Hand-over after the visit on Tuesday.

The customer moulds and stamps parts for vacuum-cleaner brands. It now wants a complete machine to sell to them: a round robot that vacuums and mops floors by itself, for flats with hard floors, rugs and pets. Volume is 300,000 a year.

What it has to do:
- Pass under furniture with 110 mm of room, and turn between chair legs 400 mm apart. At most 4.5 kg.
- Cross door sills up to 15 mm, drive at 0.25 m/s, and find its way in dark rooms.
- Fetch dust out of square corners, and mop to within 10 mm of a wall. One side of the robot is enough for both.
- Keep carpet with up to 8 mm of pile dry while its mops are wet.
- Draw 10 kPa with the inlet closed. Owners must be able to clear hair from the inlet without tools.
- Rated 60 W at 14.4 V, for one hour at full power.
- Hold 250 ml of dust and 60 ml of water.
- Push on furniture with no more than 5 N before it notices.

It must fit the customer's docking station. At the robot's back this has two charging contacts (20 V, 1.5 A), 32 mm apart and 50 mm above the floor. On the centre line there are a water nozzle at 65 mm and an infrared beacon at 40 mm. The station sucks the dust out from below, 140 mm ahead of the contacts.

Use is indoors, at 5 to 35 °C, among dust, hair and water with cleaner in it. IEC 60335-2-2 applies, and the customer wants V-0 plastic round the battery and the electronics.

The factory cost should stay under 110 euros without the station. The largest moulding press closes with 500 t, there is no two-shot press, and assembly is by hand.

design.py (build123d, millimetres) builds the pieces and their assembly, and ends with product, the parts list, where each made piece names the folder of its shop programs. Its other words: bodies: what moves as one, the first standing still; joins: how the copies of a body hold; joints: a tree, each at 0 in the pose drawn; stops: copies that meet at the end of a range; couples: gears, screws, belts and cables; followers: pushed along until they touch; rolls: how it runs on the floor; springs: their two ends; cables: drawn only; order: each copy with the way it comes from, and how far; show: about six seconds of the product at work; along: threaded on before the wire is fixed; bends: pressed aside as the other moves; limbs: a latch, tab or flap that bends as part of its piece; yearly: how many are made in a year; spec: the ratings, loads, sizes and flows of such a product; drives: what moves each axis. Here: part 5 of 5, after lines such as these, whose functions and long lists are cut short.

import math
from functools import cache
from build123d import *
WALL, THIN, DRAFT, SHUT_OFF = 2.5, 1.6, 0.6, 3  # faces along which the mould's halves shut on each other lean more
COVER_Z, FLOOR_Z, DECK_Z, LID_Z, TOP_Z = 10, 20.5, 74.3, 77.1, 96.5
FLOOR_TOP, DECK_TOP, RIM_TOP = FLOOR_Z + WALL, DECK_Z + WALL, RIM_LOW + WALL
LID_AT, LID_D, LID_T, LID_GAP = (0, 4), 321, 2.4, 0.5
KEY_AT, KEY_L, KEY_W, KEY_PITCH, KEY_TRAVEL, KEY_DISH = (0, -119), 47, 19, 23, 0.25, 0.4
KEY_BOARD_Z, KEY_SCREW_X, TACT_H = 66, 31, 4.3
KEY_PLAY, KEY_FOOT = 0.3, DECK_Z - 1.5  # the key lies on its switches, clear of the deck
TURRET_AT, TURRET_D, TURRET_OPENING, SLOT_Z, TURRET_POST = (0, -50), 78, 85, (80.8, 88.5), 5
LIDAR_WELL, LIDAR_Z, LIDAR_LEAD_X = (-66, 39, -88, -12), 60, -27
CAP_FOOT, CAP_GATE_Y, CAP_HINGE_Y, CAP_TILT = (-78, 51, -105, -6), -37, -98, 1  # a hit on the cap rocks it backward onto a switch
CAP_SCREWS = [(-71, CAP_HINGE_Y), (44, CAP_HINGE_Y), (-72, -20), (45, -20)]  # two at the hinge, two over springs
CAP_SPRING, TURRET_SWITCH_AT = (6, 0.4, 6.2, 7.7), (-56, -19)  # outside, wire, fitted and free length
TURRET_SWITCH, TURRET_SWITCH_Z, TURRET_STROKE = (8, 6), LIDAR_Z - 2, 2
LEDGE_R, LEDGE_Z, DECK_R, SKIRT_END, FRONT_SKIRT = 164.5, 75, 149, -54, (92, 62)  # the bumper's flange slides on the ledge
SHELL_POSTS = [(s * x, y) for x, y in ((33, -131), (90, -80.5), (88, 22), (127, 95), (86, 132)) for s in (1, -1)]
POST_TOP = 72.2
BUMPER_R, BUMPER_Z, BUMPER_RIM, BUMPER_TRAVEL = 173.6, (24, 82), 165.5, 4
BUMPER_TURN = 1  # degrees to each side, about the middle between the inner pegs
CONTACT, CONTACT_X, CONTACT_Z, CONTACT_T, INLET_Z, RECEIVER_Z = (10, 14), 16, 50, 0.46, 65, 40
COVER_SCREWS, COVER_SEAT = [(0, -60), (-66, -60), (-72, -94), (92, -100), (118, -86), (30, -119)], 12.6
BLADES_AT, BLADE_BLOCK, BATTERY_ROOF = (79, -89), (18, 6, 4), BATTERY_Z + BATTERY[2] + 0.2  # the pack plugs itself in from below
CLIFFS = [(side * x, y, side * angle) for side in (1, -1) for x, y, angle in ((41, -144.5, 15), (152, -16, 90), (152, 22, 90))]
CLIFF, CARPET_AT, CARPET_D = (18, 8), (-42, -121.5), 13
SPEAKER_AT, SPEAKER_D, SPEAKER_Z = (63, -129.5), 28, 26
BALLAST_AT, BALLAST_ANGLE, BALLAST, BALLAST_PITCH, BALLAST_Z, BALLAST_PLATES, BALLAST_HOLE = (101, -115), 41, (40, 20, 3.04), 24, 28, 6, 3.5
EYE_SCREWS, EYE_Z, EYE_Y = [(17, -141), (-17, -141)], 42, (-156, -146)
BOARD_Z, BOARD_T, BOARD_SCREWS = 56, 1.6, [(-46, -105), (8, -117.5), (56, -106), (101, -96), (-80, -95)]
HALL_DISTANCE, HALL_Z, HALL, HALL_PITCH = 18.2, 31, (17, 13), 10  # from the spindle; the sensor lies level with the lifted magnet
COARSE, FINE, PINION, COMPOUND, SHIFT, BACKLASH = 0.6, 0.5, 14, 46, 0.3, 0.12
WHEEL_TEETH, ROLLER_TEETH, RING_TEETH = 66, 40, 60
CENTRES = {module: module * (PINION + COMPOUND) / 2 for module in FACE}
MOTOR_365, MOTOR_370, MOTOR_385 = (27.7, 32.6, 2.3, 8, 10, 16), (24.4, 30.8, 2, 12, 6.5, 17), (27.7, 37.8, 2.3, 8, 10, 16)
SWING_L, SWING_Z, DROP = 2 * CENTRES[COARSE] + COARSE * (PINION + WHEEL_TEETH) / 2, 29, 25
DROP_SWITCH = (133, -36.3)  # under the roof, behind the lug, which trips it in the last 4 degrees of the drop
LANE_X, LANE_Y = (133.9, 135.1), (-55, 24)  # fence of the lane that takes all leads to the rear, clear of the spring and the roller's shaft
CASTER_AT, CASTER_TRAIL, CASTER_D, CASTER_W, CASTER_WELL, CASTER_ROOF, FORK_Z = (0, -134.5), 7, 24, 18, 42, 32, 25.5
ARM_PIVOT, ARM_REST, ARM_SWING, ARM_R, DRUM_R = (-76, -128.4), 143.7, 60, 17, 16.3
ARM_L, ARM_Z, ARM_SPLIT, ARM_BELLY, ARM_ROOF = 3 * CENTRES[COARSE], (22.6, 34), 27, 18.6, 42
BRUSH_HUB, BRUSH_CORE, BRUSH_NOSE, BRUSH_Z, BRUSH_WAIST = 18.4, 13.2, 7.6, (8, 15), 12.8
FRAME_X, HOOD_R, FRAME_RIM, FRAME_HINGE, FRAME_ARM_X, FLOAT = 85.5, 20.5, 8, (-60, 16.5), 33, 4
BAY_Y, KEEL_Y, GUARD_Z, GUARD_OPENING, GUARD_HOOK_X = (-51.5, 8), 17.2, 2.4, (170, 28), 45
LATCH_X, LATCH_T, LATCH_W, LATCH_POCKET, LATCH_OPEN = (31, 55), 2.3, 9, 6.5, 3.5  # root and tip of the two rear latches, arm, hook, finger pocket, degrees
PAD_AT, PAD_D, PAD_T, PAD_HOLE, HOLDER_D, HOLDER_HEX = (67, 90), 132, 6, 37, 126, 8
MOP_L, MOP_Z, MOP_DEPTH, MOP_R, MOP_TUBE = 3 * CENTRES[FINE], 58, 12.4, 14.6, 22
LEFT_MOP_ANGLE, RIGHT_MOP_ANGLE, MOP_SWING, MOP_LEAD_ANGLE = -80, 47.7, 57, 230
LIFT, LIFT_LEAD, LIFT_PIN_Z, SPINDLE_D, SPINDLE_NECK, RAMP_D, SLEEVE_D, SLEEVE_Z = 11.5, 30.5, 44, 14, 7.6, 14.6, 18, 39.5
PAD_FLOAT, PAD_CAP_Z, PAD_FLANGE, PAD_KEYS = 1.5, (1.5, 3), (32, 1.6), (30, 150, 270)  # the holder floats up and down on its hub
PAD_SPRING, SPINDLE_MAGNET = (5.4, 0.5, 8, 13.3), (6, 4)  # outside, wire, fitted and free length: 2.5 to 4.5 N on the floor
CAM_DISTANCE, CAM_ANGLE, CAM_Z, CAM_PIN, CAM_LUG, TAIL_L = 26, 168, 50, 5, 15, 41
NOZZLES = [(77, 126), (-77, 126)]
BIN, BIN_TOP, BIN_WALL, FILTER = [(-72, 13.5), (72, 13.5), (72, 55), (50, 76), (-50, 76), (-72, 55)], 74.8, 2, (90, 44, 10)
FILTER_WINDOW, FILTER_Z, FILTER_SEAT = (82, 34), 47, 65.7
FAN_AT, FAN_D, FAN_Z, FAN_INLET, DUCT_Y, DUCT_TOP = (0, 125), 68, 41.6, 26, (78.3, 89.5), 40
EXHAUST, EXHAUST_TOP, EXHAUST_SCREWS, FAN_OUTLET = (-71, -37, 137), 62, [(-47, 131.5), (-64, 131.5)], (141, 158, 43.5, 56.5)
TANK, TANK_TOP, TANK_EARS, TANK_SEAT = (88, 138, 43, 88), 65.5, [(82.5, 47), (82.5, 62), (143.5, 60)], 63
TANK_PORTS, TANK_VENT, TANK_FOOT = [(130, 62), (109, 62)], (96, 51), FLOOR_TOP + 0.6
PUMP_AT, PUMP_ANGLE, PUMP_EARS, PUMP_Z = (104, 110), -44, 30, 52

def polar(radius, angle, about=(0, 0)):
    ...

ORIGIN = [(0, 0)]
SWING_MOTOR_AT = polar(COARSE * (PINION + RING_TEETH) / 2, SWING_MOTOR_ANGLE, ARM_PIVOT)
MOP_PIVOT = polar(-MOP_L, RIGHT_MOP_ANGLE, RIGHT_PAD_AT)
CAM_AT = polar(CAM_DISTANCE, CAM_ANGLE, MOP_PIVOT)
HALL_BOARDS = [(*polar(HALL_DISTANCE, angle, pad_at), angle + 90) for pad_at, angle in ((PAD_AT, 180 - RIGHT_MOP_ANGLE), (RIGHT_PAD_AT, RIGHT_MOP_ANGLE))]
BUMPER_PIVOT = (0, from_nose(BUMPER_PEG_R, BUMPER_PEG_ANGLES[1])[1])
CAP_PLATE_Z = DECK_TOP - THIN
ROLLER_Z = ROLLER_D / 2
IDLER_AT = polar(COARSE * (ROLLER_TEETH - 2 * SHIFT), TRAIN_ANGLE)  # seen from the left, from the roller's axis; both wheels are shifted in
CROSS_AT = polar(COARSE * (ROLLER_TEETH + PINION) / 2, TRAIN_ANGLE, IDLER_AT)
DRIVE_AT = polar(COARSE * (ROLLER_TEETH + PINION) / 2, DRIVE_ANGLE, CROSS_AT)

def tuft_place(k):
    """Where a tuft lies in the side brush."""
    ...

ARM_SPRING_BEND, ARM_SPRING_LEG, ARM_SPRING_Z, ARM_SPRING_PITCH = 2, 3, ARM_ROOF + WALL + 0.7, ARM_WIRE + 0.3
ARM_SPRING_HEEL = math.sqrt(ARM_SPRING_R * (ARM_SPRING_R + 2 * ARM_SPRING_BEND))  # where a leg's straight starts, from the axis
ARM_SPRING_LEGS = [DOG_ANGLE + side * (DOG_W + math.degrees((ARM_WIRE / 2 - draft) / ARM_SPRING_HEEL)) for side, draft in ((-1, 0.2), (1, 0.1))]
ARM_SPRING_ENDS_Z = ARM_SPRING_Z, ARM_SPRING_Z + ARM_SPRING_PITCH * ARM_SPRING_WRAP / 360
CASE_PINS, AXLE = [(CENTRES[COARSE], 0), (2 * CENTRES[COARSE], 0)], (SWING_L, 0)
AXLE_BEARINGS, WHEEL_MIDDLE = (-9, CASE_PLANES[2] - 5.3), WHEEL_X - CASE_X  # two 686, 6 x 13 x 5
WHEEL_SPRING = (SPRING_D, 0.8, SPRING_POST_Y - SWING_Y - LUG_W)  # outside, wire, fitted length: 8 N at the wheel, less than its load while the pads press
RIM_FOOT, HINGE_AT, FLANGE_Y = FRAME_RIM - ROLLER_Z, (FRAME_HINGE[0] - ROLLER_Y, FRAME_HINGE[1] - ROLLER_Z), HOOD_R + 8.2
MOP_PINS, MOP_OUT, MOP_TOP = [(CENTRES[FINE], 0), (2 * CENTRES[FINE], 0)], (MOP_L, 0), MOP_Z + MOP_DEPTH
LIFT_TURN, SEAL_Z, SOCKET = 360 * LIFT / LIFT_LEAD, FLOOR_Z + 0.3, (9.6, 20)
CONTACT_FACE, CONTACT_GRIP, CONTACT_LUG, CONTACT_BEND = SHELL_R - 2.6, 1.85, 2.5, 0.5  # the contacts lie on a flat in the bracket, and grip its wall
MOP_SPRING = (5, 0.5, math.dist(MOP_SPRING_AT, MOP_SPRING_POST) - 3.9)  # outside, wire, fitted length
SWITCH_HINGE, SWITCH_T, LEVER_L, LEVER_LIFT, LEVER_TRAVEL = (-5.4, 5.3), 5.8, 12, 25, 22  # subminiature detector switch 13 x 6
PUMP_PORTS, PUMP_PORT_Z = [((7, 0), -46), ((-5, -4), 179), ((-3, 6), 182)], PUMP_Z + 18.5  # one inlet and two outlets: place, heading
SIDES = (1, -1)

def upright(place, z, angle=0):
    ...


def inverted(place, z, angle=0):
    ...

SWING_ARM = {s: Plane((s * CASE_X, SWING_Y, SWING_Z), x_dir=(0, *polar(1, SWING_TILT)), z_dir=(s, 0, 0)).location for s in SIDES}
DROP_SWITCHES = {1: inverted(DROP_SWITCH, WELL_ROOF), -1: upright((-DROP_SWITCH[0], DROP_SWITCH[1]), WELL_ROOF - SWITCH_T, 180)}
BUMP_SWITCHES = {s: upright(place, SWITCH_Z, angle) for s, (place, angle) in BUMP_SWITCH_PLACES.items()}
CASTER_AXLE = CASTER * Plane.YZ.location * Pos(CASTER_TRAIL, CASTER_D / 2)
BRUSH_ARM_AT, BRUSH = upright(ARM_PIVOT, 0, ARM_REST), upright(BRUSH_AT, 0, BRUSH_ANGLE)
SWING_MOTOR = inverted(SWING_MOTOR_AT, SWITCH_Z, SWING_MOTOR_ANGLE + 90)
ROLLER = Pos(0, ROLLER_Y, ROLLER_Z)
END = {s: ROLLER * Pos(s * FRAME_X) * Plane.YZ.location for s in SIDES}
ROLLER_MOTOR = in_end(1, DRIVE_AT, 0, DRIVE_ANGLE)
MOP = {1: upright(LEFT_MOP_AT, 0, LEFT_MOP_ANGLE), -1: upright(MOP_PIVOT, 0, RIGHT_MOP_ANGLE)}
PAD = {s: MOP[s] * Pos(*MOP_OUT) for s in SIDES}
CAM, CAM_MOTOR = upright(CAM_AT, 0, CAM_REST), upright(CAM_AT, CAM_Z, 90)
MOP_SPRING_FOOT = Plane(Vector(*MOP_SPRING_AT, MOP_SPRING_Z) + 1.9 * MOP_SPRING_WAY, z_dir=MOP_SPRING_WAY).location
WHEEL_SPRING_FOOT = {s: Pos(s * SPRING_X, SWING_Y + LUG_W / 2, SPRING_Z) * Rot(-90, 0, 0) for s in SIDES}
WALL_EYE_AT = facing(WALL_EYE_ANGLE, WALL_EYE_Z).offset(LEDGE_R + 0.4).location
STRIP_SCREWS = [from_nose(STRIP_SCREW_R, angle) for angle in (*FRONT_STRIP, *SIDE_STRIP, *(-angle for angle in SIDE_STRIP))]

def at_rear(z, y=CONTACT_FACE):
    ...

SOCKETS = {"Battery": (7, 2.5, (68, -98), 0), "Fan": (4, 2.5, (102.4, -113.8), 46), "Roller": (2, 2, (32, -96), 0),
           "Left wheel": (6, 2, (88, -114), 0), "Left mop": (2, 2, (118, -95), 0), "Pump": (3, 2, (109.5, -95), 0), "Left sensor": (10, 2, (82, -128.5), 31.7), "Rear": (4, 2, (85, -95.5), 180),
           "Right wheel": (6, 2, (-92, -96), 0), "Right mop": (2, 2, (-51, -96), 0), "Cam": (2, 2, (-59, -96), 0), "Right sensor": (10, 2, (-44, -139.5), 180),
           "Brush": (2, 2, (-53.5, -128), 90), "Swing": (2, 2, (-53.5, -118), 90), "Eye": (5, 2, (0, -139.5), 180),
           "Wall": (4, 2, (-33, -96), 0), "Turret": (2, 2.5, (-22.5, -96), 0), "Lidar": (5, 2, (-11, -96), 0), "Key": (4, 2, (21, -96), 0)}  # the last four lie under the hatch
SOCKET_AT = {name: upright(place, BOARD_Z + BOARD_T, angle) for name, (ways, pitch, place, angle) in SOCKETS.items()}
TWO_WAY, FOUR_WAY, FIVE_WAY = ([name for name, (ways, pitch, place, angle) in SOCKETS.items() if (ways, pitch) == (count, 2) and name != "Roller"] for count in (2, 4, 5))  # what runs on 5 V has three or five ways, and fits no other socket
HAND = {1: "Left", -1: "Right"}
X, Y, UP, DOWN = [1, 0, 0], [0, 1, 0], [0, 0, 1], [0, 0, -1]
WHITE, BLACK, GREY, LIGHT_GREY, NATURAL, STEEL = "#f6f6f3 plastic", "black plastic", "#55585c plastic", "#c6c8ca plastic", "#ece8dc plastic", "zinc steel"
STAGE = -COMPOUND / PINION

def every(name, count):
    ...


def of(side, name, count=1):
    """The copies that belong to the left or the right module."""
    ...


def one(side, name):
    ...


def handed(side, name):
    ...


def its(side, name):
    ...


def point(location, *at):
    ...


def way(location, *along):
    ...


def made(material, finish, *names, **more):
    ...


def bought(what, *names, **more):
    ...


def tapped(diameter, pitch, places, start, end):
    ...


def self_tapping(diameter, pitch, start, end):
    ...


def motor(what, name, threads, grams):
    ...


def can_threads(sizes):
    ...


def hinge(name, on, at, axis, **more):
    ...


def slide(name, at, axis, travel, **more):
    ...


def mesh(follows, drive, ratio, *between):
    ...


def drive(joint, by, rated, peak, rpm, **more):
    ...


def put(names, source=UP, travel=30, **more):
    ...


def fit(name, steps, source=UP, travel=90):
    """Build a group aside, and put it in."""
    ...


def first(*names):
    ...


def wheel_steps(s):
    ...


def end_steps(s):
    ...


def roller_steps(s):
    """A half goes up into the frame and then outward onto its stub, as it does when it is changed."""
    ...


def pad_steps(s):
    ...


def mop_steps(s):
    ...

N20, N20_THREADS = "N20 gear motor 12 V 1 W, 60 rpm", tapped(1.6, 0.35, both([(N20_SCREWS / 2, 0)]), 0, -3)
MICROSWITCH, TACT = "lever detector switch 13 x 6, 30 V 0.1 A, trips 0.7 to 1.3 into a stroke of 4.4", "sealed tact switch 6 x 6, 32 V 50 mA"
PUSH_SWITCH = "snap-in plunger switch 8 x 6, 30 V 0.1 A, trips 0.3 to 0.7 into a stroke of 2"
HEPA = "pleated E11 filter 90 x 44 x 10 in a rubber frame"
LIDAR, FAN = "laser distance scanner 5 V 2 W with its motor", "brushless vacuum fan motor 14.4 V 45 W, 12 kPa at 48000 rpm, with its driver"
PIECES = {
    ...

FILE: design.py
    **made("PC V0", "#17181a plastic", "Front window"),
    **made("PC-ABS V0", WHITE, "Upper shell", "Chassis", "Bottom cover", "Bumper", "Wall sensor bezel", "Rear bracket", "Key", "Turret cap"),
    **made("ABS", GREY, "Left wheel case", "Right wheel case", "Wheel case cover", "Wheel hub", "Roller frame", "Suction throat", "Fan duct", "Exhaust duct", "Cam motor plate"),
    **made("ABS", LIGHT_GREY, "Roller guard", "Pad holder", "Pad cap"),
    **made("ABS", NATURAL, "Water tank", "Tank lid"),
    **made("PC", "clear", "Dust bin", "Bin lid"),
    **made("PA6", BLACK, "Wheel hanger", "Caster fork", "Caster wheel", "Left end case", "Right end case", "Left end cover", "Right end cover"),
    **made("PA6-GF30", BLACK, "Left mop case", "Right mop case", "Mop cover", "Roller core", "Brush hub"),
    **made("acetal (POM)", NATURAL, "Wheel gear", "Brush gear", "Wheel pinion", "Swing pinion", "Cross gear", "Cross pinion", "Idler gear", "Roller gear", "Left lift sleeve", "Right lift sleeve",
           "Left lift ramp", "Right lift ramp", "Mop spindle", "Mop cam", "Swing gear", "Pad hub"),
    **made("acetal (POM)", NATURAL, "Wheel compound gear", "Brush compound gear", folder="coarse_compound_gear"),
    **made("acetal (POM)", NATURAL, "Mop compound gear", folder="fine_compound_gear"),
    **made("brass C360", "brass", "Roller pinion", "Brush pinion", "Mop pinion"),
    **made("TPU", "#77736f plastic", "Side brush"),
    **made("TPE", "#2b2b2d rubber", "Tyre"),
    **made("silicone", "#2b2b2d rubber", "Bellows"),  # 40 Shore A
    **made("rubber", "#c8412f rubber", "Left roller blades", "Right roller blades"),
    **made("rubber EPDM", "#55585c rubber", "Bin flap", "Emptying flap", "Guard lip", "Fan cushion", "Slot seal"),
    **made("foam", "black foam", "Inlet gasket", "Filter gasket", "Duct seal"),
    **made("felt", "grey felt", "Felt seal"),
    **made("fabric", "#cfd0cf fabric", "Mop pad"),
    **made("cold-heading steel C10C", STEEL, "Wheel axle", threads=tapped(3, 0.5, ORIGIN, WHEEL_MIDDLE - 6, WHEEL_MIDDLE)),
    **made("cold-heading steel C10C", STEEL, "Brush spindle", threads=tapped(2, 0.4, ORIGIN, BRUSH_Z[0] + 3, BRUSH_Z[0] + 9)),
    **made("cold-heading steel C10C", STEEL, "Roller stub", "Caster stem"),
    **made("stainless steel 303", "stainless steel", "Cross shaft"),
    **made("galvanised steel DX51D", STEEL, "Ballast plate"),
    **made("stainless spring steel 301", "stainless steel", "Bumper leaf", flexible=True),
    **made("brass C260", "nickel", "Charging contact", set=True),
    **made("spring steel", "steel", "Wheel spring", "Mop spring", "Cap spring", "Brush arm spring"),
    **made("stainless steel 304", "stainless steel", "Pad spring", "Flap plate"),
    **made("aluminium 6063-T6", "aluminium", "Heat sink"),
    **made("FR4", "green", "Main board", "Key board", "Hall board"),

    **bought("TAPPING 1.7x10", "Bumper switch screw", "Drop switch screw"),
    **bought("TAPPING 2.2x6.5", "Strip screw", "Wheel case screw", "Short brush arm screw", "End case screw", "End cover screw", "Mop cover screw", "Key board screw", "Hall board screw", "Board screw", "Leaf screw", "Throat screw"),
    **bought("TAPPING 2.2x13", "Long brush arm screw"),
    **bought("countersunk thread-forming screw ST2.9 x 6.5", "Keeper screw", material="stainless steel 430", finish="stainless steel", grams=0.3, threads=self_tapping(2.9, 1.1, -1.4, -6.5)),  # magnetic, and proof against the mop water
    **bought("washer-head thread-forming screw ST2.2 x 6.5", "Cap screw", material="steel", finish=STEEL, grams=0.4, threads=self_tapping(2.2, 0.8, 0, -6.5)),
    **bought("TAPPING 2.9x9.5", "Lidar screw", "Cover screw", "Shell screw", "Hanger screw", "Mop case screw", "Duct screw", "Exhaust screw", "Tank screw", "Pump screw", "Bracket screw", "Obstacle module screw", "Cam plate screw"),
    **bought("TAPPING 2.9x13", "Fan screw"),
    **bought("TAPPING 2.9x25", "Ballast screw"),
    **bought("ISO7045 M1.6x4", "Cam motor screw"),
    **bought("ISO7045 M1.6x5", "Swing motor screw"),
    **bought("ISO7045 M2x6", "Brush screw"),  # with a locking patch; the hexagon carries the torque
    **bought("ISO7045 M2.5x5", "Wheel motor screw", "Brush motor screw", "Roller motor screw", "Mop motor screw"),
    **bought("ISO7045 M3x6", "Hub screw"),  # with a locking patch; the hexagon carries the torque
    **bought("ISO2338 2x10", "Idler pin"),
    **bought("ISO2338 2x12", "Short brush gear pin"),
    **bought("ISO2338 2x14", "Mop gear pin", "Lift pin", "Wheel gear pin", "Long brush gear pin"),
    **bought("ISO2338 3x24", "Caster axle"),
    **bought("DIN6799 3.2", "Caster clip"),
    **bought("MAGNET 6x2", "Deck magnet", "Lid magnet"),
    **bought("MAGNET 6x4", "Spindle magnet"),
    **bought("MAGNET 8x3", "Roller magnet"),
    **bought("BEARING 686", "Wheel bearing inner ring", "Wheel bearing outer ring"),
    **bought("shielded ball bearing MR106, 6 x 10 x 3", "Roller bearing inner ring", "Roller bearing outer ring", material="bearing steel 100Cr6", finish="steel", grams=0.4),
    **bought("sintered bronze bush 4 x 8 x 4", "Brush bush", material="sintered bronze", finish="bronze", grams=1),
    **bought("sintered bronze bush ISO 2795, 4 x 8 x 6 with a flange 12 x 2", "Caster bush", material="sintered bronze", finish="bronze", grams=2.3),
    **bought("lip seal 14 x 19 x 3", "Lip seal", material="rubber NBR", finish="black rubber", grams=0.5),
    **bought("tuft of nylon bristles", "Bristle tuft", material="PA6", finish="#8b8782 plastic", grams=0.4),
    **bought("nylon bristle strip", "Left bristle row", "Right bristle row", material="PA6", finish="#cfd0cf plastic", grams=1),
    **bought(HEPA, "Filter", material="paper", finish="white paper", grams=7),
    **bought(HEPA, "Filter frame", material="TPE", finish="#55585c rubber", grams=9),
    **bought("self-adhesive vent membrane 8 mm on a polyester carrier", "Vent membrane", material="PET", finish=NATURAL, grams=0.02),
    **bought("snap-in battery terminal block, 3 blades, 10 A", "Battery connector", material="PA6", finish=BLACK, grams=2),
    **bought("barbed hose elbow 4 mm", "Hose elbow", material="ABS", finish=NATURAL, grams=0.3),
    **bought("water check valve with a funnel", "Inlet valve", material="ABS", finish=GREY, grams=0.4),

    **motor("brushed DC motor 365, 12 V 4 W, 4100 rpm, D shaft, with Hall encoder", "Wheel motor", can_threads(MOTOR_365), 66),
    **motor("brushed DC motor 370, 12 V 4 W, 8500 rpm", "Brush motor", can_threads(MOTOR_370), 50),
    **motor("brushed DC motor 370, 12 V 4 W, 8500 rpm", "Mop motor", can_threads(MOTOR_370), 50),
    **motor("brushed DC motor RS-385, 12 V 8 W, 9500 rpm", "Roller motor", can_threads(MOTOR_385), 75),
    **motor(N20, "Swing motor", N20_THREADS, 10),
    **motor(N20, "Cam motor", N20_THREADS, 10),
    **bought(LIDAR, "Lidar base", material="ABS", finish=BLACK, grams=105),
    **bought(LIDAR, "Lidar head", material="ABS", finish="#0c0c0d plastic", grams=55),
    **bought(FAN, "Fan housing", material="PBT-GF30", finish=BLACK, grams=135),
    **bought(FAN, "Fan impeller", material="PBT-GF30", finish=BLACK, grams=35),
    **bought("twin peristaltic water pump 5 V 1 W", "Pump", material="POM", finish=NATURAL, grams=38),
    **bought("lithium-ion battery pack 14.4 V 5200 mAh with protection board, fuse and thermistor", "Battery", material="PVC", finish="#2d62a8 plastic", grams=400),
    **bought("processor module with Wi-Fi 5 V 2.5 W", "Navigation module", material="FR4", finish="nickel", grams=4),
    **bought("structured-light camera module 5 V 1 W", "Obstacle module", material="ABS", finish=BLACK, grams=20),
    **bought("infrared wall sensor 3.3 V", "Wall sensor", material="PC", finish="#17181a plastic", grams=3),
    **bought("infrared cliff sensor 3.3 V", "Cliff sensor", material="PC", finish=BLACK, grams=2),
    **bought("ultrasonic carpet sensor 3.3 V", "Carpet sensor", material="aluminium", finish="aluminium", grams=3),
    **bought("infrared receiver 3.3 V", "Dock receiver", material="PC", finish=BLACK, grams=0.4),
    **bought("mylar speaker 28 mm, 8 ohm 1 W", "Speaker", material="steel", finish=STEEL, grams=6),
    **bought(MICROSWITCH, "Bumper switch", "Drop switch", material="PBT", finish=BLACK, grams=0.5),
    **bought(MICROSWITCH, "Bumper switch lever", "Drop switch lever", material="stainless steel 301", finish="stainless steel", grams=0.1),
    **bought(PUSH_SWITCH, "Turret switch", material="PBT", finish=BLACK, grams=0.9),
    **bought(PUSH_SWITCH, "Turret switch plunger", material="POM", finish=NATURAL, grams=0.04),
    **bought(TACT, "Key switch", material="PA6", finish=BLACK, grams=0.25),
    **bought(TACT, "Key switch button", material="POM", finish=GREY, grams=0.025),
    **{f"{name} socket": {"bought": f"JST {series} socket with plug, {ways} ways", "material": "PA6", "finish": NATURAL, "grams": 0.1 * ways}
       for name, series, ways in (("Battery", "XH", 7), ("Fan", "XH", 4), ("Turret", "XH", 2), ("Roller", "PH", 2), ("Two-way", "PH", 2), ("Pump", "PH", 3),
                                  ("Four-way", "PH", 4), ("Five-way", "PH", 5), ("Wheel", "PH", 6), ("Sensor", "PH", 10))},
}
PLUGS = ["Battery socket-1", "Fan socket-1", "Roller socket-1", "Pump socket-1", "Turret socket-1", *every("Two-way socket", len(TWO_WAY)), *every("Four-way socket", len(FOUR_WAY)), *every("Five-way socket", len(FIVE_WAY)),
         *every("Wheel socket", 2), *every("Sensor socket", 2)]

BODIES = {
    "body": [],
    "lid": ["Lid-1", *every("Lid magnet", 4)],
    "key": ["Key-1", *every("Key switch button", 2)],  # it sinks straight with both buttons
    "bin": ["Dust bin-1", "Bin lid-1", "Bin flap-1", "Emptying flap-1", "Flap plate-1", "Filter-1", "Filter frame-1"],
    "turret": ["Turret cap-1"],
    "turret switch": ["Turret switch plunger-1"],
    "bumper": ["Bumper-1", "Front window-1", "Front bumper strip-1", *every("Side bumper strip", 2), *every("Strip screw", len(STRIP_SCREWS))],
    "lidar": ["Lidar head-1"],
    "fan": ["Fan impeller-1"],
    "caster": ["Caster fork-1", "Caster stem-1", "Caster axle-1", "Caster clip-1"],
    "caster wheel": ["Caster wheel-1"],
    "brush arm": ["Brush arm top-1", "Brush arm bottom-1", *every("Short brush arm screw", 2), "Long brush arm screw-1", "Brush motor-1", *every("Brush motor screw", 2),
                  "Short brush gear pin-1", "Long brush gear pin-1", *every("Brush bush", 2)],
    "swing rotor": ["Swing motor shaft-1", "Swing pinion-1"],
    "swing gear": ["Swing gear-1"],
    "side brush": ["Side brush-1", "Brush hub-1", *every("Bristle tuft", 2), "Brush screw-1", "Brush spindle-1", "Brush gear-1"],
    "second brush gear": ["Brush compound gear-2"],
    "first brush gear": ["Brush compound gear-1"],
    "brush rotor": ["Brush motor shaft-1", "Brush pinion-1"],
    "roller frame": ["Roller frame-1", "Roller guard-1", "Guard lip-1", *[handed(s, name) for s in SIDES for name in ("end case", "end cover")], *every("End case screw", 4),
                     *every("End cover screw", 6), "Roller motor-1", *every("Roller motor screw", 2), *every("Idler pin", 2), *every("Roller bearing outer ring", 4), *every("Felt seal", 2)],
    "cross shaft": ["Cross shaft-1", "Cross gear-1", "Cross pinion-1"],
    "roller rotor": ["Roller motor shaft-1", "Roller pinion-1"],
    "mop arm": ["Right mop case-1", "Mop cover-2", "Mop motor-2", "Lip seal-2", *of(-1, "Mop cover screw", 3), *of(-1, "Mop motor screw", 2), *of(-1, "Mop gear pin", 2)],
    "mop cam": ["Mop cam-1", "Cam motor shaft-1"],
}

JOINTS = [
    slide("lid", [*LID_AT, LID_Z], UP, 80, loose=True),  # four pairs of magnets hold it
    slide("key", [*KEY_AT, LID_Z], DOWN, KEY_TRAVEL, range=[-KEY_PLAY, KEY_TRAVEL]),
    slide("bin", [0, 45, BIN_TOP], UP, 60, comes_out=True, after={"lid": 80}, holds_by="hand"),  # its gasket and the lid hold it, without a latch
    # a hit in front pushes the bumper back; one from the side swings it about the middle between the inner pegs
    slide("bumper", [*BUMPER_PIVOT, LEDGE_Z], Y, BUMPER_TRAVEL, type="turn-slide", about=UP, range={"slide": [0, BUMPER_TRAVEL], "turn": [-BUMPER_TURN, BUMPER_TURN]}, after={"bumper.slide": BUMPER_TRAVEL / 2}),
    hinge("turret", "body", [0, CAP_HINGE_Y, POST_TOP], [-1, 0, 0], range=[0, CAP_TILT]),
    slide("turret switch", [*TURRET_SWITCH_AT, CAP_PLATE_Z], DOWN, TURRET_STROKE),
    hinge("lidar", "body", [*TURRET_AT, DECK_Z], UP),
    hinge("fan", "body", [*FAN_AT, FAN_Z], UP),
    hinge("caster", "body", [*CASTER_AT, CASTER_ROOF], UP),
    hinge("caster wheel", "caster", point(CASTER_AXLE, 0, 0), X),
    hinge("swing gear", "body", [*ARM_PIVOT, ARM_Z[1]], UP, range=[0, ARM_SWING]),
    hinge("brush arm", "swing gear", [*ARM_PIVOT, ARM_Z[1]], UP, range=[-ARM_SWING, 0], after={"swing gear": ARM_SWING}),  # folds back when it is hit
    hinge("swing rotor", "body", [*SWING_MOTOR_AT, ARM_ROOF], UP),
    *[hinge(name, "brush arm", point(BRUSH_ARM_AT, k * CENTRES[COARSE], 0, ARM_SPLIT), UP) for k, name in enumerate(("brush rotor", "first brush gear", "second brush gear", "side brush"))],
    hinge("roller frame", "body", [0, *FRAME_HINGE], X, range=[-FLOAT, FLOAT], lifted=True),
    hinge("cross shaft", "roller frame", point(END[1], *CROSS_AT), X),
    hinge("roller rotor", "roller frame", point(END[1], *DRIVE_AT), X),
    hinge("mop arm", "body", [*MOP_PIVOT, MOP_Z], UP, range=[0, MOP_SWING]),
    hinge("mop cam", "body", [*CAM_AT, CAM_Z], UP, range=[0, 180 + MOP_SWING]),
]
COUPLES = [
    mesh("swing rotor", "swing gear", -RING_TEETH / PINION, "Swing pinion-1", "Swing gear-1"),
    mesh("second brush gear", "side brush", STAGE, "Brush compound gear-2", "Brush gear-1"),
    mesh("first brush gear", "second brush gear", STAGE, "Brush compound gear-1", "Brush compound gear-2"),
    mesh("brush rotor", "first brush gear", STAGE, "Brush pinion-1", "Brush compound gear-1"),
    mesh("left idler", "left roller", -1, "Idler gear-1", "Roller gear-1"),
    mesh("cross shaft", "left idler", -ROLLER_TEETH / PINION, "Cross gear-1", "Idler gear-1"),
    mesh("roller rotor", "cross shaft", -ROLLER_TEETH / PINION, "Roller pinion-1", "Cross gear-1"),
    mesh("right idler", "cross shaft", -PINION / ROLLER_TEETH, "Idler gear-2", "Cross pinion-1"),
    mesh("right roller", "right idler", -1, "Roller gear-2", "Idler gear-2"),
]
DRIVES = [  # the peaks of the brushed motors are what their bridges' current limits allow
    drive("side brush", ["Brush motor-1", "Brush motor shaft-1"], 0.09, 0.25, 240),
    drive("swing gear", ["Swing motor-1", "Swing motor shaft-1"], 0.17, 0.29, 14),
    drive("left roller", ["Roller motor-1", "Roller motor shaft-1"], 0.05, 0.15, 1100),  # both halves, through the cross shaft
    drive("mop cam", ["Cam motor-1", "Cam motor shaft-1"], 0.045, 0.075, 60),  # like the swing motor, it is stopped when its current rises at the end of the stroke
    drive("lidar", ["Lidar base-1", "Lidar head-1"], 0.002, 0.008, 360),
    drive("fan", ["Fan housing-1", "Fan impeller-1"], 0.007, 0.014, 48000),
]
JOINS = [
    *[[magnet, "Lid-1", "glue"] for magnet in every("Lid magnet", 4)],
    *[[magnet, "Upper shell-1", "glue"] for magnet in every("Deck magnet", 4)],
    ["Front window-1", "Bumper-1", "glue"], ["Wall sensor bezel-1", "Upper shell-1", "glue"], ["Wall sensor-1", "Wall sensor bezel-1", "glue"],
    ["Caster stem-1", "Caster fork-1", "press"], ["Caster axle-1", "Caster fork-1", "snap"], ["Caster bush-1", "Chassis-1", "press"], ["Caster clip-1", "Caster stem-1", "snap"],
    ["Brush pinion-1", "Brush motor shaft-1", "press"], ["Swing pinion-1", "Swing motor shaft-1", "press"], ["Brush gear-1", "Brush spindle-1", "press"],
    ["Short brush gear pin-1", "Brush arm top-1", "press"], ["Long brush gear pin-1", "Brush arm top-1", "press"],
    ["Brush bush-1", "Brush arm top-1", "press"], ["Brush bush-2", "Brush arm bottom-1", "press"],
    *[["Side brush-1", insert, "overmould"] for insert in ("Brush hub-1", *every("Bristle tuft", 2))], ["Turret switch-1", "Upper shell-1", "snap"],
    ["Roller guard-1", "Roller frame-1", "snap"], ["Guard lip-1", "Roller guard-1", "glue"],
    ["Roller pinion-1", "Roller motor shaft-1", "press"], ["Cross gear-1", "Cross shaft-1", "press"], ["Cross pinion-1", "Cross shaft-1", "press"],
    ["Mop cam-1", "Cam motor shaft-1", "press"], ["Slot seal-1", "Chassis-1", "glue"],
    ["Bin flap-1", "Dust bin-1", "glue"], ["Emptying flap-1", "Dust bin-1", "glue"],  # along one edge only: suction swings the rest open
    ["Flap plate-1", "Emptying flap-1", "glue"], ["Bin lid-1", "Dust bin-1", "weld"], ["Filter frame-1", "Dust bin-1", "press"],
    ["Inlet gasket-1", "Suction throat-1", "glue"], ["Filter gasket-1", "Fan duct-1", "glue"], ["Fan cushion-1", "Fan duct-1", "glue"], ["Duct seal-1", "Chassis-1", "glue"],
    ["Tank lid-1", "Water tank-1", "weld"], *[[name, "Tank lid-1", "glue"] for name in (*every("Hose elbow", 2), "Vent membrane-1")],
    *[[contact, "Rear bracket-1", "stake"] for contact in every("Charging contact", 2)],  # their legs are folded in behind the wall
    *[[name, "Rear bracket-1", "glue"] for name in ("Inlet valve-1", "Dock receiver-1")],  # the dock presses them on their shoulders; the glue seals them
    *[[name, "Main board-1", "solder"] for name in [*PLUGS, "Navigation module-1"]], ["Heat sink-1", "Navigation module-1", "glue"], *[[switch, "Key board-1", "solder"] for switch in every("Key switch", 2)],
    *[[name, "Chassis-1", "snap"] for name in (*every("Cliff sensor", len(CLIFFS)), "Battery connector-1")], ["Carpet sensor-1", "Chassis-1", "glue"], ["Speaker-1", "Chassis-1", "glue"],
]
STOPS = [{"joint": "bumper.slide", "at": at, "between": ["Bumper-1", "Upper shell-1"]} for at in (0, BUMPER_TRAVEL)]
STOPS += [{"joint": "turret", "at": CAP_TILT, "between": ["Turret cap-1", "Upper shell-1"]}]
STOPS += [{"joint": "roller frame", "at": at, "between": ["Roller frame-1", "Chassis-1"]} for at in (-FLOAT, FLOAT)]
STOPS += [{"joint": "swing gear", "at": 0, "between": ["Brush arm top-1", "Chassis-1"]}, {"joint": "swing gear", "at": ARM_SWING, "between": ["Swing gear-1", "Chassis-1"]}]
STOPS += [{"joint": "brush arm", "at": -ARM_SWING, "between": ["Brush arm top-1", "Chassis-1"]}, {"joint": "brush arm", "at": 0, "between": ["Brush arm top-1", "Swing gear-1"]}]
STOPS += [{"joint": "mop cam", "at": at, "between": ["Mop cam-1", "Cam motor plate-1"]} for at in (0, 180 + MOP_SWING)]
FOLLOWERS = [{"joint": "mop arm", "between": ["Right mop case-1", "Mop cam-1"], "toward": 1}, {"joint": "turret switch", "between": ["Turret switch plunger-1", "Turret cap-1"], "toward": -1}]
SPRINGS = [{"copy": "Mop spring-1", "from": ["mop arm", point(MOP_SPRING_FOOT, 0, 0)], "to": ["body", point(MOP_SPRING_FOOT, 0, 0, MOP_SPRING[2])]}]
SPRINGS += [{"copy": spring, "from": ["body", [*place, POST_TOP - CAP_SPRING[2]]], "to": ["turret", [*place, POST_TOP]]} for spring, place in zip(every("Cap spring", 2), CAP_SCREWS[2:])]
ARM_SPRING_TIPS = [[*polar(ARM_SPRING_HEEL + ARM_SPRING_LEG, angle, ARM_PIVOT), z] for angle, z in zip(ARM_SPRING_LEGS, ARM_SPRING_ENDS_Z)]
SPRINGS += [{"copy": "Brush arm spring-1", "from": ["brush arm", ARM_SPRING_TIPS[0]], "to": ["swing gear", ARM_SPRING_TIPS[1]]}]
LIMBS = [{"name": its(s, "guard latch"), "of": "Roller guard-1", "at": point(ROLLER, s * LATCH_X[0], FLANGE_Y + 0.3 + LATCH_T / 2, RIM_FOOT), "axis": [0, 0, s], "range": [0, LATCH_OPEN],
          "box": [[min(s * (x + 0.2) for x in LATCH_X), FLANGE_Y - 1, GUARD_Z - ROLLER_Z], [max(s * (x + 0.2) for x in LATCH_X), FLANGE_Y + 3, RIM_FOOT + 5]]} for s in SIDES]

for s in SIDES:
    arm, case, frame = its(s, "swing arm"), handed(s, "wheel case"), "body" if s == 1 else "mop arm"
    wheel_train = [its(s, name) for name in ("wheel", "second wheel gear", "first wheel gear", "wheel rotor")]
    wheel_gears = [one(s, "Wheel gear"), *of(s, "Wheel compound gear", 2)[::-1], one(s, "Wheel pinion")]
    mop_train = [its(s, name) for name in ("mop", "second mop gear", "first mop gear", "mop rotor")]
    mop_gears = [handed(s, "lift sleeve"), *of(s, "Mop compound gear", 2)[::-1], one(s, "Mop pinion")]
    BODIES.update({name: [gear] for name, gear in zip(wheel_train + mop_train, wheel_gears + mop_gears)})
    BODIES[its(s, "wheel")] += [one(s, name) for name in ("Wheel axle", "Wheel hub", "Tyre", "Hub screw")] + of(s, "Wheel bearing inner ring", 2)
    BODIES[its(s, "wheel rotor")] += of(s, "Wheel motor shaft")
    BODIES[its(s, "mop")] += [handed(s, "lift ramp")]
    BODIES[its(s, "mop rotor")] += of(s, "Mop motor shaft")
    BODIES.update({
        arm: [case, one(s, "Wheel case cover"), one(s, "Wheel motor"), *of(s, "Wheel case screw", 3), *of(s, "Wheel motor screw", 2), *of(s, "Wheel gear pin", 2), *of(s, "Wheel bearing outer ring", 2)],
        its(s, "mop lift"): [one(s, name) for name in ("Mop spindle", "Lift pin", "Spindle magnet", "Pad hub", "Keeper screw")],
        its(s, "pad"): [one(s, name) for name in ("Pad holder", "Pad cap", "Mop pad")],
        its(s, "idler"): of(s, "Idler gear"),
        its(s, "roller"): [one(s, "Roller stub"), one(s, "Roller gear"), one(s, "Roller core"), one(s, "Roller magnet"), handed(s, "roller blades"), *every(f"{HAND[s]} bristle row", 2), *of(s, "Roller bearing inner ring", 2)],
        its(s, "drop switch"): of(s, "Drop switch lever"),
        its(s, "bumper switch"): of(s, "Bumper switch lever")})
    JOINTS += [
        hinge(arm, "body", point(SWING_ARM[s], 0, 0), X, range=[-DROP, 0], lifted=True),
        *[hinge(name, arm, point(SWING_ARM[s], *place), X) for name, place in zip(wheel_train, [AXLE, *CASE_PINS[::-1], *ORIGIN])],
        *[hinge(name, frame, point(MOP[s], *place, MOP_Z), UP) for name, place in zip(mop_train, [MOP_OUT, *MOP_PINS[::-1], *ORIGIN])],
        # the seal drags on the spindle, which climbs the ramps when the motor runs backward
        hinge(its(s, "mop lift"), its(s, "mop"), point(PAD[s], 0, 0, LIFT_PIN_Z), UP, type="screw", pitch=s * LIFT_LEAD, range=sorted([0, s * LIFT_TURN]),
              after={its(s, "pad"): -PAD_FLOAT}, lifted=True, holds_by=[one(s, "Lip seal"), one(s, "Mop spindle")]),
        slide(its(s, "pad"), point(PAD[s], 0, 0, PAD_T), UP, PAD_FLOAT, on=its(s, "mop lift"), range=[-PAD_FLOAT, PAD_FLOAT], lifted=True),
        hinge(its(s, "roller"), "roller frame", point(END[s], 0, 0), X),
        hinge(its(s, "idler"), "roller frame", point(END[s], *IDLER_AT), X),
        hinge(its(s, "drop switch"), "body", point(DROP_SWITCHES[s], *SWITCH_HINGE, SWITCH_T / 2), [0, 0, s], range=[0, LEVER_TRAVEL]),
        hinge(its(s, "bumper switch"), "body", point(BUMP_SWITCHES[s], *SWITCH_HINGE, SWITCH_T / 2), DOWN, range=[0, LEVER_TRAVEL])]
    for train, gears, last in ((wheel_train, wheel_gears, -WHEEL_TEETH / PINION), (mop_train, mop_gears, STAGE)):
        COUPLES += [mesh(train[k + 1], train[k], STAGE if k else last, gears[k + 1], gears[k]) for k in range(3)]
    DRIVES += [drive(its(s, "wheel"), [one(s, "Wheel motor"), one(s, "Wheel motor shaft")], 0.25, 0.6, 80), drive(its(s, "mop"), [one(s, "Mop motor"), one(s, "Mop motor shaft")], 0.1, 0.25, 200)]
    JOINS += [
        [one(s, "Wheel pinion"), one(s, "Wheel motor shaft"), "press"], [one(s, "Wheel gear"), one(s, "Wheel axle"), "press"], [one(s, "Tyre"), one(s, "Wheel hub"), "overmould"],
        *[[name, case, "press"] for name in of(s, "Wheel gear pin", 2) + of(s, "Wheel bearing outer ring", 2)], *[[ring, one(s, "Wheel axle"), "press"] for ring in of(s, "Wheel bearing inner ring", 2)],
        [one(s, "Idler pin"), handed(s, "end case"), "press"], *[[ring, handed(s, seat), "press"] for ring, seat in zip(of(s, "Roller bearing outer ring", 2), ("end case", "end cover"))],
        *[[name, one(s, "Roller stub"), "press"] for name in (one(s, "Roller gear"), *of(s, "Roller bearing inner ring", 2))],
        [one(s, "Roller magnet"), one(s, "Roller core"), "glue"], [one(s, "Roller magnet"), one(s, "Roller stub"), "magnet"],
        [one(s, "Felt seal"), handed(s, "end case"), "glue"], [handed(s, "roller blades"), one(s, "Roller core"), "overmould"],
        *[[row, handed(s, "roller blades"), "glue"] for row in every(f"{HAND[s]} bristle row", 2)],
        [one(s, "Mop pinion"), one(s, "Mop motor shaft"), "press"], *[[name, handed(s, "mop case"), "press"] for name in (*of(s, "Mop gear pin", 2), one(s, "Lip seal"))],
        [handed(s, "lift ramp"), handed(s, "lift sleeve"), "weld"], [one(s, "Lift pin"), one(s, "Mop spindle"), "press"],
        [one(s, "Spindle magnet"), one(s, "Mop spindle"), "press"], [one(s, "Keeper screw"), one(s, "Spindle magnet"), "magnet"], [one(s, "Pad cap"), one(s, "Pad holder"), "weld"],
        [one(s, "Mop pad"), one(s, "Pad holder"), "glue"]]  # hook tape on the holder, from which the pad peels off
    STOPS += [{"joint": arm, "at": at, "between": [case, "Chassis-1"]} for at in (-DROP, 0)]
    STOPS += [{"joint": its(s, "mop lift"), "at": at, "between": [one(s, "Lift pin"), handed(s, "lift ramp")]} for at in (0, s * LIFT_TURN)]
    STOPS += [{"joint": its(s, "pad"), "at": at, "between": [one(s, name), one(s, "Pad hub")]} for at, name in ((-PAD_FLOAT, "Pad holder"), (PAD_FLOAT, "Pad cap"))]
    SPRINGS += [{"copy": one(s, "Pad spring"), "from": [its(s, "pad"), point(PAD[s], 0, 0, PAD_CAP_Z[1])], "to": [its(s, "mop lift"), point(PAD[s], 0, 0, PAD_CAP_Z[1] + PAD_SPRING[2])]}]
    FOLLOWERS += [{"joint": its(s, "drop switch"), "between": [one(s, "Drop switch lever"), case], "toward": -1},
                  {"joint": its(s, "bumper switch"), "between": [one(s, "Bumper switch lever"), "Bumper-1"], "toward": -1}]
    SPRINGS += [{"copy": one(s, "Wheel spring"), "from": [arm, point(WHEEL_SPRING_FOOT[s], 0, 0)], "to": ["body", point(WHEEL_SPRING_FOOT[s], 0, 0, WHEEL_SPRING[2])]}]

FRONT, REAR, WALL_EYE_OUT = [0, -1, 0], Y, way(WALL_EYE_AT, 0, 0, 1)
ORDER = [
    first("Chassis-1"),
    put(every("Cliff sensor", len(CLIFFS)) + ["Carpet sensor-1", "Speaker-1", "Battery connector-1"]),
    put(every("Hall board", 2)), put(every("Hall board screw", 2)),
    *[put([one(s, f"{name} switch"), one(s, f"{name} switch lever")], source) for s in SIDES for name, source in (("Bumper", UP), ("Drop", DOWN))],
    put(every("Bumper switch screw", 2)), put(every("Drop switch screw", 2), DOWN),
    *[put(plate) for plate in every("Ballast plate", BALLAST_PLATES)], put(every("Ballast screw", 2)),
    put("Bumper leaf-1"), put("Leaf screw-1"), put("Caster bush-1", DOWN),
    *fit("caster", [first("Caster fork-1"), put("Caster stem-1", DOWN, 45), *fit("caster wheel", [first("Caster wheel-1"), put("Caster axle-1", X)], DOWN, 30)], DOWN, 45), put("Caster clip-1", Y, 8),
    put(["Swing motor-1", "Swing motor shaft-1"]), put(every("Swing motor screw", 2), DOWN), put("Swing pinion-1", DOWN),
    *fit("brush arm", [
        first("Brush arm top-1"), put(["Short brush gear pin-1", "Long brush gear pin-1", "Brush bush-1"], DOWN), put(["Brush motor-1", "Brush motor shaft-1"]),
        put(every("Brush motor screw", 2), DOWN), put("Brush pinion-1", DOWN), *[put(gear, DOWN) for gear in every("Brush compound gear", 2)],
        *fit("brush spindle", [first("Brush spindle-1"), put("Brush gear-1")], DOWN), *fit("brush arm bottom", [first("Brush arm bottom-1"), put("Brush bush-2")], DOWN),
        put(every("Short brush arm screw", 2), DOWN), put("Long brush arm screw-1"), put("Swing gear-1", UP, 45)], DOWN),
    *fit("roller module", [
        first("Roller frame-1"), *fit("left end", end_steps(1), X, 100), put("Cross shaft-1", [-1, 0, 0], 30), *fit("right end", end_steps(-1), [-1, 0, 0], 100),
        *[put(of(s, "End case screw", 2), [s, 0, 0]) for s in SIDES]], DOWN),
    *[step for s in SIDES for step in fit(its(s, "wheel module"), wheel_steps(s), DOWN)],
    put(every("Hanger screw", 6)),
    put("Battery-1", DOWN, 50), put("Bottom cover-1", DOWN), put(every("Cover screw", len(COVER_SCREWS)), DOWN),  # closes the bearings of arm and roller before the chassis is turned over
    put([*every("Wheel spring", 2), "Brush arm spring-1", "Slot seal-1"]),
    put("Bellows-1"), *fit("throat", [first("Suction throat-1"), put("Inlet gasket-1", REAR)]), put(every("Throat screw", 2)),
    *fit("rear bracket", [first("Rear bracket-1"), put([*every("Charging contact", 2), "Inlet valve-1", "Dock receiver-1"], REAR)]), put(every("Bracket screw", 2)),
    put("Duct seal-1"), *fit("fan duct", [first("Fan duct-1"), put("Filter gasket-1", FRONT)]), put(every("Duct screw", 2)), put("Fan cushion-1"),
    put(["Fan housing-1", "Fan impeller-1"]), put(every("Fan screw", 3)), put("Exhaust duct-1", UP, 60), put(every("Exhaust screw", 2)),
    *fit("left mop drive", mop_steps(1)), put(every("Mop case screw", 3)),
    put("Mop spring-1", UP, 50),  # hooked on its post, and on the arm once that is in
    *fit("cam drive", [first("Cam motor plate-1"), put(["Cam motor-1", "Cam motor shaft-1"], DOWN), put(every("Cam motor screw", 2))]), put(every("Cam plate screw", 2)), put("Mop cam-1"),
    *fit("right mop drive", mop_steps(-1)),
    *fit("tank", [first("Water tank-1"), put("Tank lid-1", UP, 50), put([*every("Hose elbow", 2), "Vent membrane-1"])]), put(every("Tank screw", 3)), put("Pump-1", UP, 60), put(every("Pump screw", 2)),
    put("Obstacle module-1"), put(every("Obstacle module screw", 2)), *fit("main board", [first("Main board-1"), put([*PLUGS, "Navigation module-1"]), put("Heat sink-1")]), put(every("Board screw", len(BOARD_SCREWS))),
    *fit("upper shell", [
        first("Upper shell-1"), put(every("Deck magnet", 4)), put(["Turret switch-1", "Turret switch plunger-1"]), put("Wall sensor bezel-1", WALL_EYE_OUT), put("Wall sensor-1", [-value for value in WALL_EYE_OUT]), put("Key-1", DOWN),
        *fit("key board", [first("Key board-1"), *[put([f"Key switch-{k}", f"Key switch button-{k}"]) for k in (1, 2)]], DOWN), put(every("Key board screw", 2), DOWN)]),
    put(every("Shell screw", len(SHELL_POSTS))), put(["Lidar base-1", "Lidar head-1"]), put(every("Lidar screw", 4)),
    put(every("Cap spring", 2)), put("Turret cap-1"), put(every("Cap screw", 4)),  # after lidar, key, wall sensor and turret switch are plugged in through the hatch
    {"group": "bumper", "steps": [first("Bumper-1"), put("Front window-1", FRONT)]}, {"put": ["@bumper"], "path": [[0, 0, 1.3], [0, -60, 0]]},
    put(["Front bumper strip-1", *every("Side bumper strip", 2)], DOWN), put(every("Strip screw", len(STRIP_SCREWS)), DOWN),
    *[step for s in SIDES for step in roller_steps(s)], *fit("guard", [first("Roller guard-1"), put("Guard lip-1", DOWN)], DOWN),
    *fit("side brush", [first("Brush hub-1"), put("Side brush-1"), *[put(f"Bristle tuft-{k + 1}", way(BRUSH * tuft_place(k), 1, 0), 15) for k in (0, 1)]], DOWN), put("Brush screw-1", DOWN),
    *[step for s in SIDES for step in fit(its(s, "mop disc"), pad_steps(s), DOWN)],
    *fit("bin", [first("Dust bin-1"), put("Bin flap-1", REAR, 10), put("Emptying flap-1", DOWN), put("Flap plate-1", DOWN), put("Bin lid-1"), put(["Filter-1", "Filter frame-1"], REAR, 15)]),
    *fit("lid", [first("Lid-1"), put(every("Lid magnet", 4), DOWN)]),
]


MOP_RATE = 240
MOP_BACK = 4.5 * MOP_RATE - LIFT_TURN  # the drives run backward to lift the pads


def cleaning(seconds, **more):
    """The side brush sweeps inward across the front; the roller flings dirt rearward and up into the mouth, and winds hair toward its gap."""
    return {"move": {"lidar": 540 * seconds, "fan": 900 * seconds, "side brush": 360 * seconds, "left roller": 540 * seconds, "left mop": MOP_RATE * seconds, "right mop": -MOP_RATE * seconds,
                     **{name.replace("_", " "): value for name, value in more.items()}}, "seconds": 1.5, "steady": True}


def end(location, at, outward, body="body"):
    """Where a cable leaves a part, and which way."""
    return body, point(location, *at), way(location, *outward)


def terminals(location, at, across, outward, body="body"):
    """Two ends, one to each side of a place."""
    return [end(location, Vector(at) + side * Vector(across), outward, body) for side in SIDES]


def plug(name, along=0, across=0.75):
    return terminals(SOCKET_AT[name], (along, 0, 7.6), (across, 0, 0), UP)


def cable(diameter, start, finish, *through, colour="black rubber"):
    """A place on the way is fast to the body, unless it names the part that carries it."""
    places = [start[1], *[place[:3] for place in through], finish[1]]
    headings = [(Vector(*here) - Vector(*last)).normalized() + (Vector(*following) - Vector(*here)).normalized() for last, here, following in zip(places, places[1:], places[2:])]
    middle = [[(*place[3:], "body")[0], list(place[:3]), [round(value, 3) for value in heading.normalized()]] for place, heading in zip(through, headings)]
    return {"d": diameter, "finish": colour, "through": [list(start), *middle, [finish[0], finish[1], [-value for value in finish[2]]]]}


def lead(diameter, starts, finishes, *through):
    """A red and a black core, side by side along one way."""
    middle = lambda ends: (Vector(*ends[0][1]) + Vector(*ends[1][1])) / 2
    places = [middle(starts), *[Vector(*place[:3]) for place in through], middle(finishes)]
    across, offsets = Vector(*starts[0][1]) - places[0], []
    for last, following in zip(places, places[2:]):
        heading = (following - last).normalized()
        across = (across - heading * across.dot(heading)).normalized()
        offsets.append(across * diameter / 2)
    if across.dot(Vector(*finishes[0][1]) - places[-1]) < 0:
        finishes = finishes[::-1]
    return [cable(diameter, start, finish, *[[*point(HERE, *(Vector(*place[:3]) + side * offset)), *place[3:]] for place, offset in zip(through, offsets)], colour=f"{colour} rubber")
            for start, finish, side, colour in zip(starts, finishes, SIDES, ("red", "black"))]


def battery_core(side, k):
    """One of the three cores of a pole, each on its own contact of the plug; it arches under the deck."""
    start = end(SOCKET_AT["Battery"], ((2 * side + k) * SOCKETS["Battery"][1], 0, 7.6), UP)
    finish = end(upright(BLADES_AT, BATTERY_ROOF + WALL + 3), (0.4 + 1.7 * k, 6 - 2 * side, 0), UP)
    middle = (Vector(*start[1]) + Vector(*finish[1])) / 2
    return cable(1.6, start, finish, (middle.X, middle.Y, DECK_Z - 3), colour="red rubber" if side < 0 else "black rubber")


def lane(side, column, z):
    """A lead's run through the lane over a wheel well: inside (-1), outside (1) or in the middle (0)."""
    (front, rear), x = LANE_Y, side * (LANE_X[0] - 2.2 + 1.05 * column)
    return [(x, y, z) for y in (front - 3, front + 5, rear - 5, rear + 3)]


def drop_way(side):
    """Along the floor of the lane, and down through its window."""
    x, y = side * (LANE_X[0] - 1.3), DROP_SWITCH[1]
    return [(x, LANE_Y[0] - 3, 64), (x, LANE_Y[0] + 5, 64), (x, y - 10, 64), (x, y + 8.3, 64), (x - side, y + 10, 58.3)]


def cliff(k):
    return terminals(upright(CLIFFS[k], FLOOR_TOP + 5, CLIFFS[k][2]), (0, 0, 0), X, UP)


def hall(k):
    return terminals(upright(HALL_BOARDS[k], HALL_Z + BOARD_T, HALL_BOARDS[k][2]), (-1, -4.4, 0), (2, 0, 0), UP)


def switch_pins(location):
    return terminals(location, (-2.54, -5, SWITCH_T / 2), (2.54, 0, 0), FRONT)


def wheel_encoder(side):
    return terminals(SWING_ARM[side], (-6, 8 * side, -MOTOR_365[1] - 3.4), Y, DOWN, its(side, "swing arm"))


def pump_port(k):
    place, heading = PUMP_PORTS[k]
    return end(upright(PUMP_AT, 0, PUMP_ANGLE) * upright(place, PUMP_PORT_Z, heading), (8, 0, 0), X)


def elbow(k):
    return end(upright(TANK_PORTS[k], TANK_TOP + THIN + 3.4), (0, 9, 0), Y)


HERE = Pos()
TAIL, TAGS, N20_TAIL, N20_TAGS = -MOTOR_370[1] - 1.6, (MOTOR_370[0] / 3, 0, 0), -25.2, (4, 0, 0)  # the motors' solder tags
MOP_LEAD_WAY = (*point(MOP[-1], *polar(MOP_R + 2, MOP_LEAD_ANGLE), FLOOR_TOP + 2), "mop arm")  # through the notch in the arm's foot

# Rails: VBAT 14.4 V from the pack through the main switch, 7 A at most; 5 V 3 A from the buck stage, which pack or dock feeds; 3.3 V 0.5 A from its regulator.
# The dock gives 20 V 1.5 A through a fuse to the charger chip, which holds 1.43 A and then 16.76 V.
# Each brushed motor has a DRV8870 bridge on VBAT, pulsed down to 12 V, with a shunt that the controller reads:
# wheels are limited to 0.65 A, mops and side brush to 0.77 A, the roller to 2.2 A, both N20 to 0.1 A.
# In all, the controller allows 60 W: the fan 36, the wheels 8, roller, brush and mops 9.5, the rest 6.5; at sills the fan gives way to the wheels.
# The fan has its own driver on VBAT (3 A); the pump a FET on 5 V; lidar, obstacle module and amplifier hang on 5 V; encoders, switches and sensors on 3.3 V.
# The key, a wheel at full drop or a cliff makes the controller open all bridges; the power key held down opens the main switch. The leads are named by what they reach.
# The battery's lead has three cores a pole, every other lead two cores; the signal cores of encoders, fan, lidar, sensors and thermistor run with these and are not drawn
CABLES = [
    cable(4, end(at_rear(INLET_Z), (0, 0, -8), DOWN), elbow(0), (3, 153, 64), (28, 134, 60), (52, 119, 54), (78, 106, 55), (98, 97, 62), (117, 90, 69), colour="clear"),  # water from the dock
    cable(4, elbow(1), pump_port(0), (109, 84, 71), colour="clear"),  # water to the pump
    cable(4, pump_port(1), end(upright(NOZZLES[0], FLOOR_TOP + 7), (0, 0, 0), UP), (83, 125, 64), colour="clear"),  # water to the left pad
    cable(4, pump_port(2), end(upright(NOZZLES[1], FLOOR_TOP + 7), (0, 0, 0), UP), (93, 125, 68), (88, 123, 61), (89, 110, 50), (87, 105, 45), (83, 103, 40), (74, 103, 35), (64, 104, 36), (45, 103, 48), (36, 102, 53), (18, 102, 60), (-48, 112, 56), (-74, 123, 41), colour="clear"),  # water to the right pad
    *[battery_core(side, k) for side in SIDES for k in (-1, 0, 1)],  # battery
    *lead(1.2, plug("Roller"), terminals(ROLLER_MOTOR, (0, 0, -MOTOR_385[1] - 3.2), (MOTOR_385[0] / 3, 0, 0), [1, -0.8, -0.3], "roller frame"), (35, -93.5, 70.5), (44, -86, 68.5), (47, -76, 68.5), (47, -68, 68.5)),  # roller motor
    *lead(0.9, plug("Lidar"), terminals(upright(TURRET_AT, DECK_Z - 4, -130), (35, 0, 0), (0, 0.6, 0), X), (-22, -92, 73)),  # lidar
    *lead(0.9, plug("Turret"), terminals(upright(TURRET_SWITCH_AT, LIDAR_Z + 8), (0, -TURRET_SWITCH[1] / 2, 0), X, FRONT), (-28, -89, 72), (-53, -69, 72), (-63, -49, 72.5)),  # turret switch
    *lead(0.9, plug("Key"), terminals(upright(KEY_AT, KEY_BOARD_Z + BOARD_T), (24, 5.2, 0), X, UP), (4, -97, 70), (-3, -103, 69.5), (4, -109, 69.5), (14, -114, 73)),  # key board, with slack to reach the hatch
    *lead(0.9, plug("Wall"), terminals(WALL_EYE_AT, (0, 9, -6.4), X, DOWN), (-37, -97, 70), (-53, -102, 67), (-78, -101, 67), (-125, -80, 68), (-143, -62, 67), (-147, -38, 64)),  # wall sensor
    *lead(0.9, plug("Eye"), terminals(HERE, (-14, sum(EYE_Y) / 2, EYE_Z + 23), X, UP), (-7, -145, 73)),  # obstacle module
    *lead(1, plug("Left wheel"), wheel_encoder(1), (90, -104, 71), (96.5, -86, 72), (96.5, -78, 72), (95, -73.5, 70), (93, -72, 60), (90, -70, 46), (86, -66.5, 38.5)),  # left wheel motor and encoder
    *lead(1, plug("Right wheel"), wheel_encoder(-1), (-88, -93.5, 70.5), (-83, -88, 70.5), (-81.7, -81, 71), (-81.7, -77, 71), (-82, -73, 68), (-82, -71, 56), (-82, -68, 41)),  # right wheel motor and encoder
    *lead(1, plug("Brush"), terminals(BRUSH_ARM_AT * inverted((0, 0), ARM_Z[1]), (0, 1.3, TAIL), TAGS, Y, "brush arm"), (-58, -118, 73), (-66, -118, 68.5)),  # brush motor
    *lead(0.9, plug("Swing"), terminals(SWING_MOTOR, (0, 0.9, N20_TAIL), N20_TAGS, Y), (-57, -115, 70), (-73, -103, 68), (-84, -103, 70)),  # swing motor
    *lead(1.3, plug("Fan", -2.5, 1.25), terminals(upright(FAN_AT, FAN_OUTLET[3] + 9.8), (15, -5, 0), Y, X), (100, -112.5, 70.5), (98.5, -104, 71), (113, -85, 66), *lane(1, 0, 72.6), (130, 40, 71), (111, 50, 71), (77, 59, 68), (53, 83, 55), (31, 111, 63)),  # fan
    *lead(1.2, plug("Rear", 2), terminals(at_rear(CONTACT_Z), (0, CONTACT[1] / 2 - CONTACT_LUG, -CONTACT_GRIP - CONTACT_T), (CONTACT_X, 0, 0), [0, 0.6, -1]), (92, -92, 72), (112, -79, 67), *lane(1, 0, 70.1), (129, 42, 69), (106, 57, 70), (91, 86, 69), (76, 104, 51), (51, 120, 50), (18, 148, 68), (7, 156, 69)),  # charging contacts

    *lead(1, plug("Left mop"), terminals(MOP[1], (0, -1.3, MOP_Z + TAIL), TAGS, FRONT), (125, -85, 71), *lane(1, -1, 67.9), (131, 44, 69), (113, 53, 72), (88, 74, 69), (81, 95, 54), (52, 116, 35), (47, 125, 27)),  # left mop motor
    *lead(0.9, plug("Pump"), terminals(upright(PUMP_AT, PUMP_Z - 24, 30), (10, 0, 0), UP, X), (113, -95, 70), (124, -93, 70), (135, -78, 67), *lane(1, 1, 67.9), (148, 54, 59), (143, 80, 45), (122, 110, 31)),  # pump
    *lead(0.9, plug("Rear", -2), terminals(at_rear(RECEIVER_Z), (0, 0, -5), X, DOWN), (94, -89, 71), (124, -66, 69), *lane(1, -1, 66), (134, 41, 68), (121, 67, 72), (112, 88, 69), (92, 96, 56), (39, 129, 37), (9, 152, 36)),  # dock receiver
    *lead(0.9, plug("Left sensor", 1.5), hall(0), (87, -125, 70), (105, -113, 67), (128, -86, 67), *lane(1, 1, 66), (133, 42, 71), (125, 57, 70), (112, 86, 69), (96, 95, 63), (61, 106, 44)),  # left Hall board
    *lead(0.8, plug("Left sensor", 7.5), switch_pins(DROP_SWITCHES[1]), (93, -123, 70), (108, -107, 69), *drop_way(1)),  # left drop switch
    *lead(0.9, plug("Left sensor", -9), terminals(upright(SPEAKER_AT, SPEAKER_Z + 3), (9, 0, 0), Y, UP), (83, -135, 70), (83, -136, 59)),  # speaker
    *lead(0.9, plug("Left sensor", -6.5), cliff(0), (68, -137, 70), (52, -146, 57)),  # left cliff sensor 1
    *lead(0.9, plug("Left sensor", -4), cliff(1), (81, -122, 71), (98, -102, 68), (138, -69, 63), (151, -46, 60), (151, -22, 41)),  # left cliff sensor 2
    *lead(0.9, plug("Left sensor", -1.5), cliff(2), (90, -126, 71), (110, -113, 65), (138, -74, 65), (151, -21, 58), (151, 13, 41)),  # left cliff sensor 3
    *lead(0.9, plug("Left sensor", 4.5), switch_pins(BUMP_SWITCHES[1]), (95, -125, 70), (109, -117, 57), (118, -92, 49)),  # left bumper switch
    *lead(1, plug("Right mop"), terminals(MOP[-1], (0, -1.3, MOP_Z + TAIL), TAGS, FRONT, "mop arm"), (-54.5, -95, 70), (-71, -94, 66), (-111, -82, 68), *lane(-1, 0, 70.5), (-129, 40, 67), (-110, 43, 64), (-84, 30, 50), (-77, 31, 39), MOP_LEAD_WAY),  # right mop motor
    *lead(0.9, plug("Cam"), terminals(CAM_MOTOR, (0, 0.9, N20_TAIL), N20_TAGS, Y), (-68, -88.5, 69.5), (-90, -91, 68), (-106, -83, 68), (-119, -70, 66), *lane(-1, 0, 68.3), (-129, 55, 43), (-131.5, 61, 27)),  # cam motor
    *lead(0.9, plug("Right sensor", -1.5), hall(1), (-47, -137, 71), (-67, -126, 72), (-117, -82, 69), *lane(-1, 0, 66), (-131, 37, 61), (-117, 54.5, 50), (-103.5, 72, 47), (-82, 70, 46), (-61, 77, 47), (-51, 99, 42)),  # right Hall board
    *lead(0.8, plug("Right sensor", 9), switch_pins(DROP_SWITCHES[-1]), (-61, -143, 70.5), (-69, -140, 70), (-112, -100, 66), *drop_way(-1)),  # right drop switch
    *lead(0.9, plug("Right sensor", -9), terminals(upright(CARPET_AT, FLOOR_TOP + 3), (0, 0, 0), X, UP), (-41, -146, 70), (-46, -147, 58), (-44, -131, 41)),  # carpet sensor
    *lead(0.9, plug("Right sensor", 6.5), switch_pins(BUMP_SWITCHES[-1]), (-58, -135, 70.5), (-76, -128, 71.5), (-92, -119, 67), (-114, -96, 50)),  # right bumper switch
    *lead(0.9, plug("Right sensor", -6), cliff(3), (-44, -145, 70), (-47, -149, 59)),  # right cliff sensor 1
    *lead(0.9, plug("Right sensor", 4), cliff(4), (-54, -133, 71), (-74, -114, 72), (-126, -81, 66), (-147, -55, 63), (-152, -26, 46)),  # right cliff sensor 2
    *lead(0.9, plug("Right sensor", 1.5), cliff(5), (-49, -135, 71), (-62, -121, 71), (-129, -75, 63), (-149, -55, 62), (-151, -26, 56), (-151, 13, 39)),  # right cliff sensor 3
]

product = {
    "name": "Robot vacuum and mop",
    "yearly": 300000,
    "pieces": PIECES,
    "bodies": BODIES,
    "joins": JOINS,
    "joints": JOINTS,
    "stops": STOPS,
    "couples": COUPLES,
    "followers": FOLLOWERS,
    "springs": SPRINGS,
    "limbs": LIMBS,
    "bends": [["Bumper leaf-1", "Bumper-1"], ["Bellows-1", "Roller frame-1"], ["Slot seal-1", "Right mop case-1"]],
    "drives": DRIVES,
    "rolls": {"along": FRONT, "wheels": [["left wheel", "Tyre-1"], ["right wheel", "Tyre-2"], ["caster wheel", "Caster wheel-1"]]},
    "cables": CABLES,
    "order": ORDER,
    "show": [cleaning(1.5, roll=150), cleaning(3, roll=300, swing_gear=ARM_SWING, mop_cam=180 + MOP_SWING), cleaning(4.5, roll=400, swing_gear=0, mop_cam=0),
             cleaning(6, roll=500, left_mop=MOP_BACK, right_mop=-MOP_BACK, left_mop_lift=LIFT_TURN, right_mop_lift=-LIFT_TURN, left_pad=-PAD_FLOAT, right_pad=-PAD_FLOAT)],
    "spec": {"size": [353, None, TOP_Z], "grams": 4000, "volts": 14.4, "watts": 60,
             "flows": [{"of": "air", "in": [0, sum(DUCT_Y) / 2, FILTER_Z], "out": [sum(EXHAUST[:2]) / 2, FAN_OUTLET[1] - 2, FILTER_Z], "bore": 2}]},  # from behind the filter, through the fan, to the grille
}
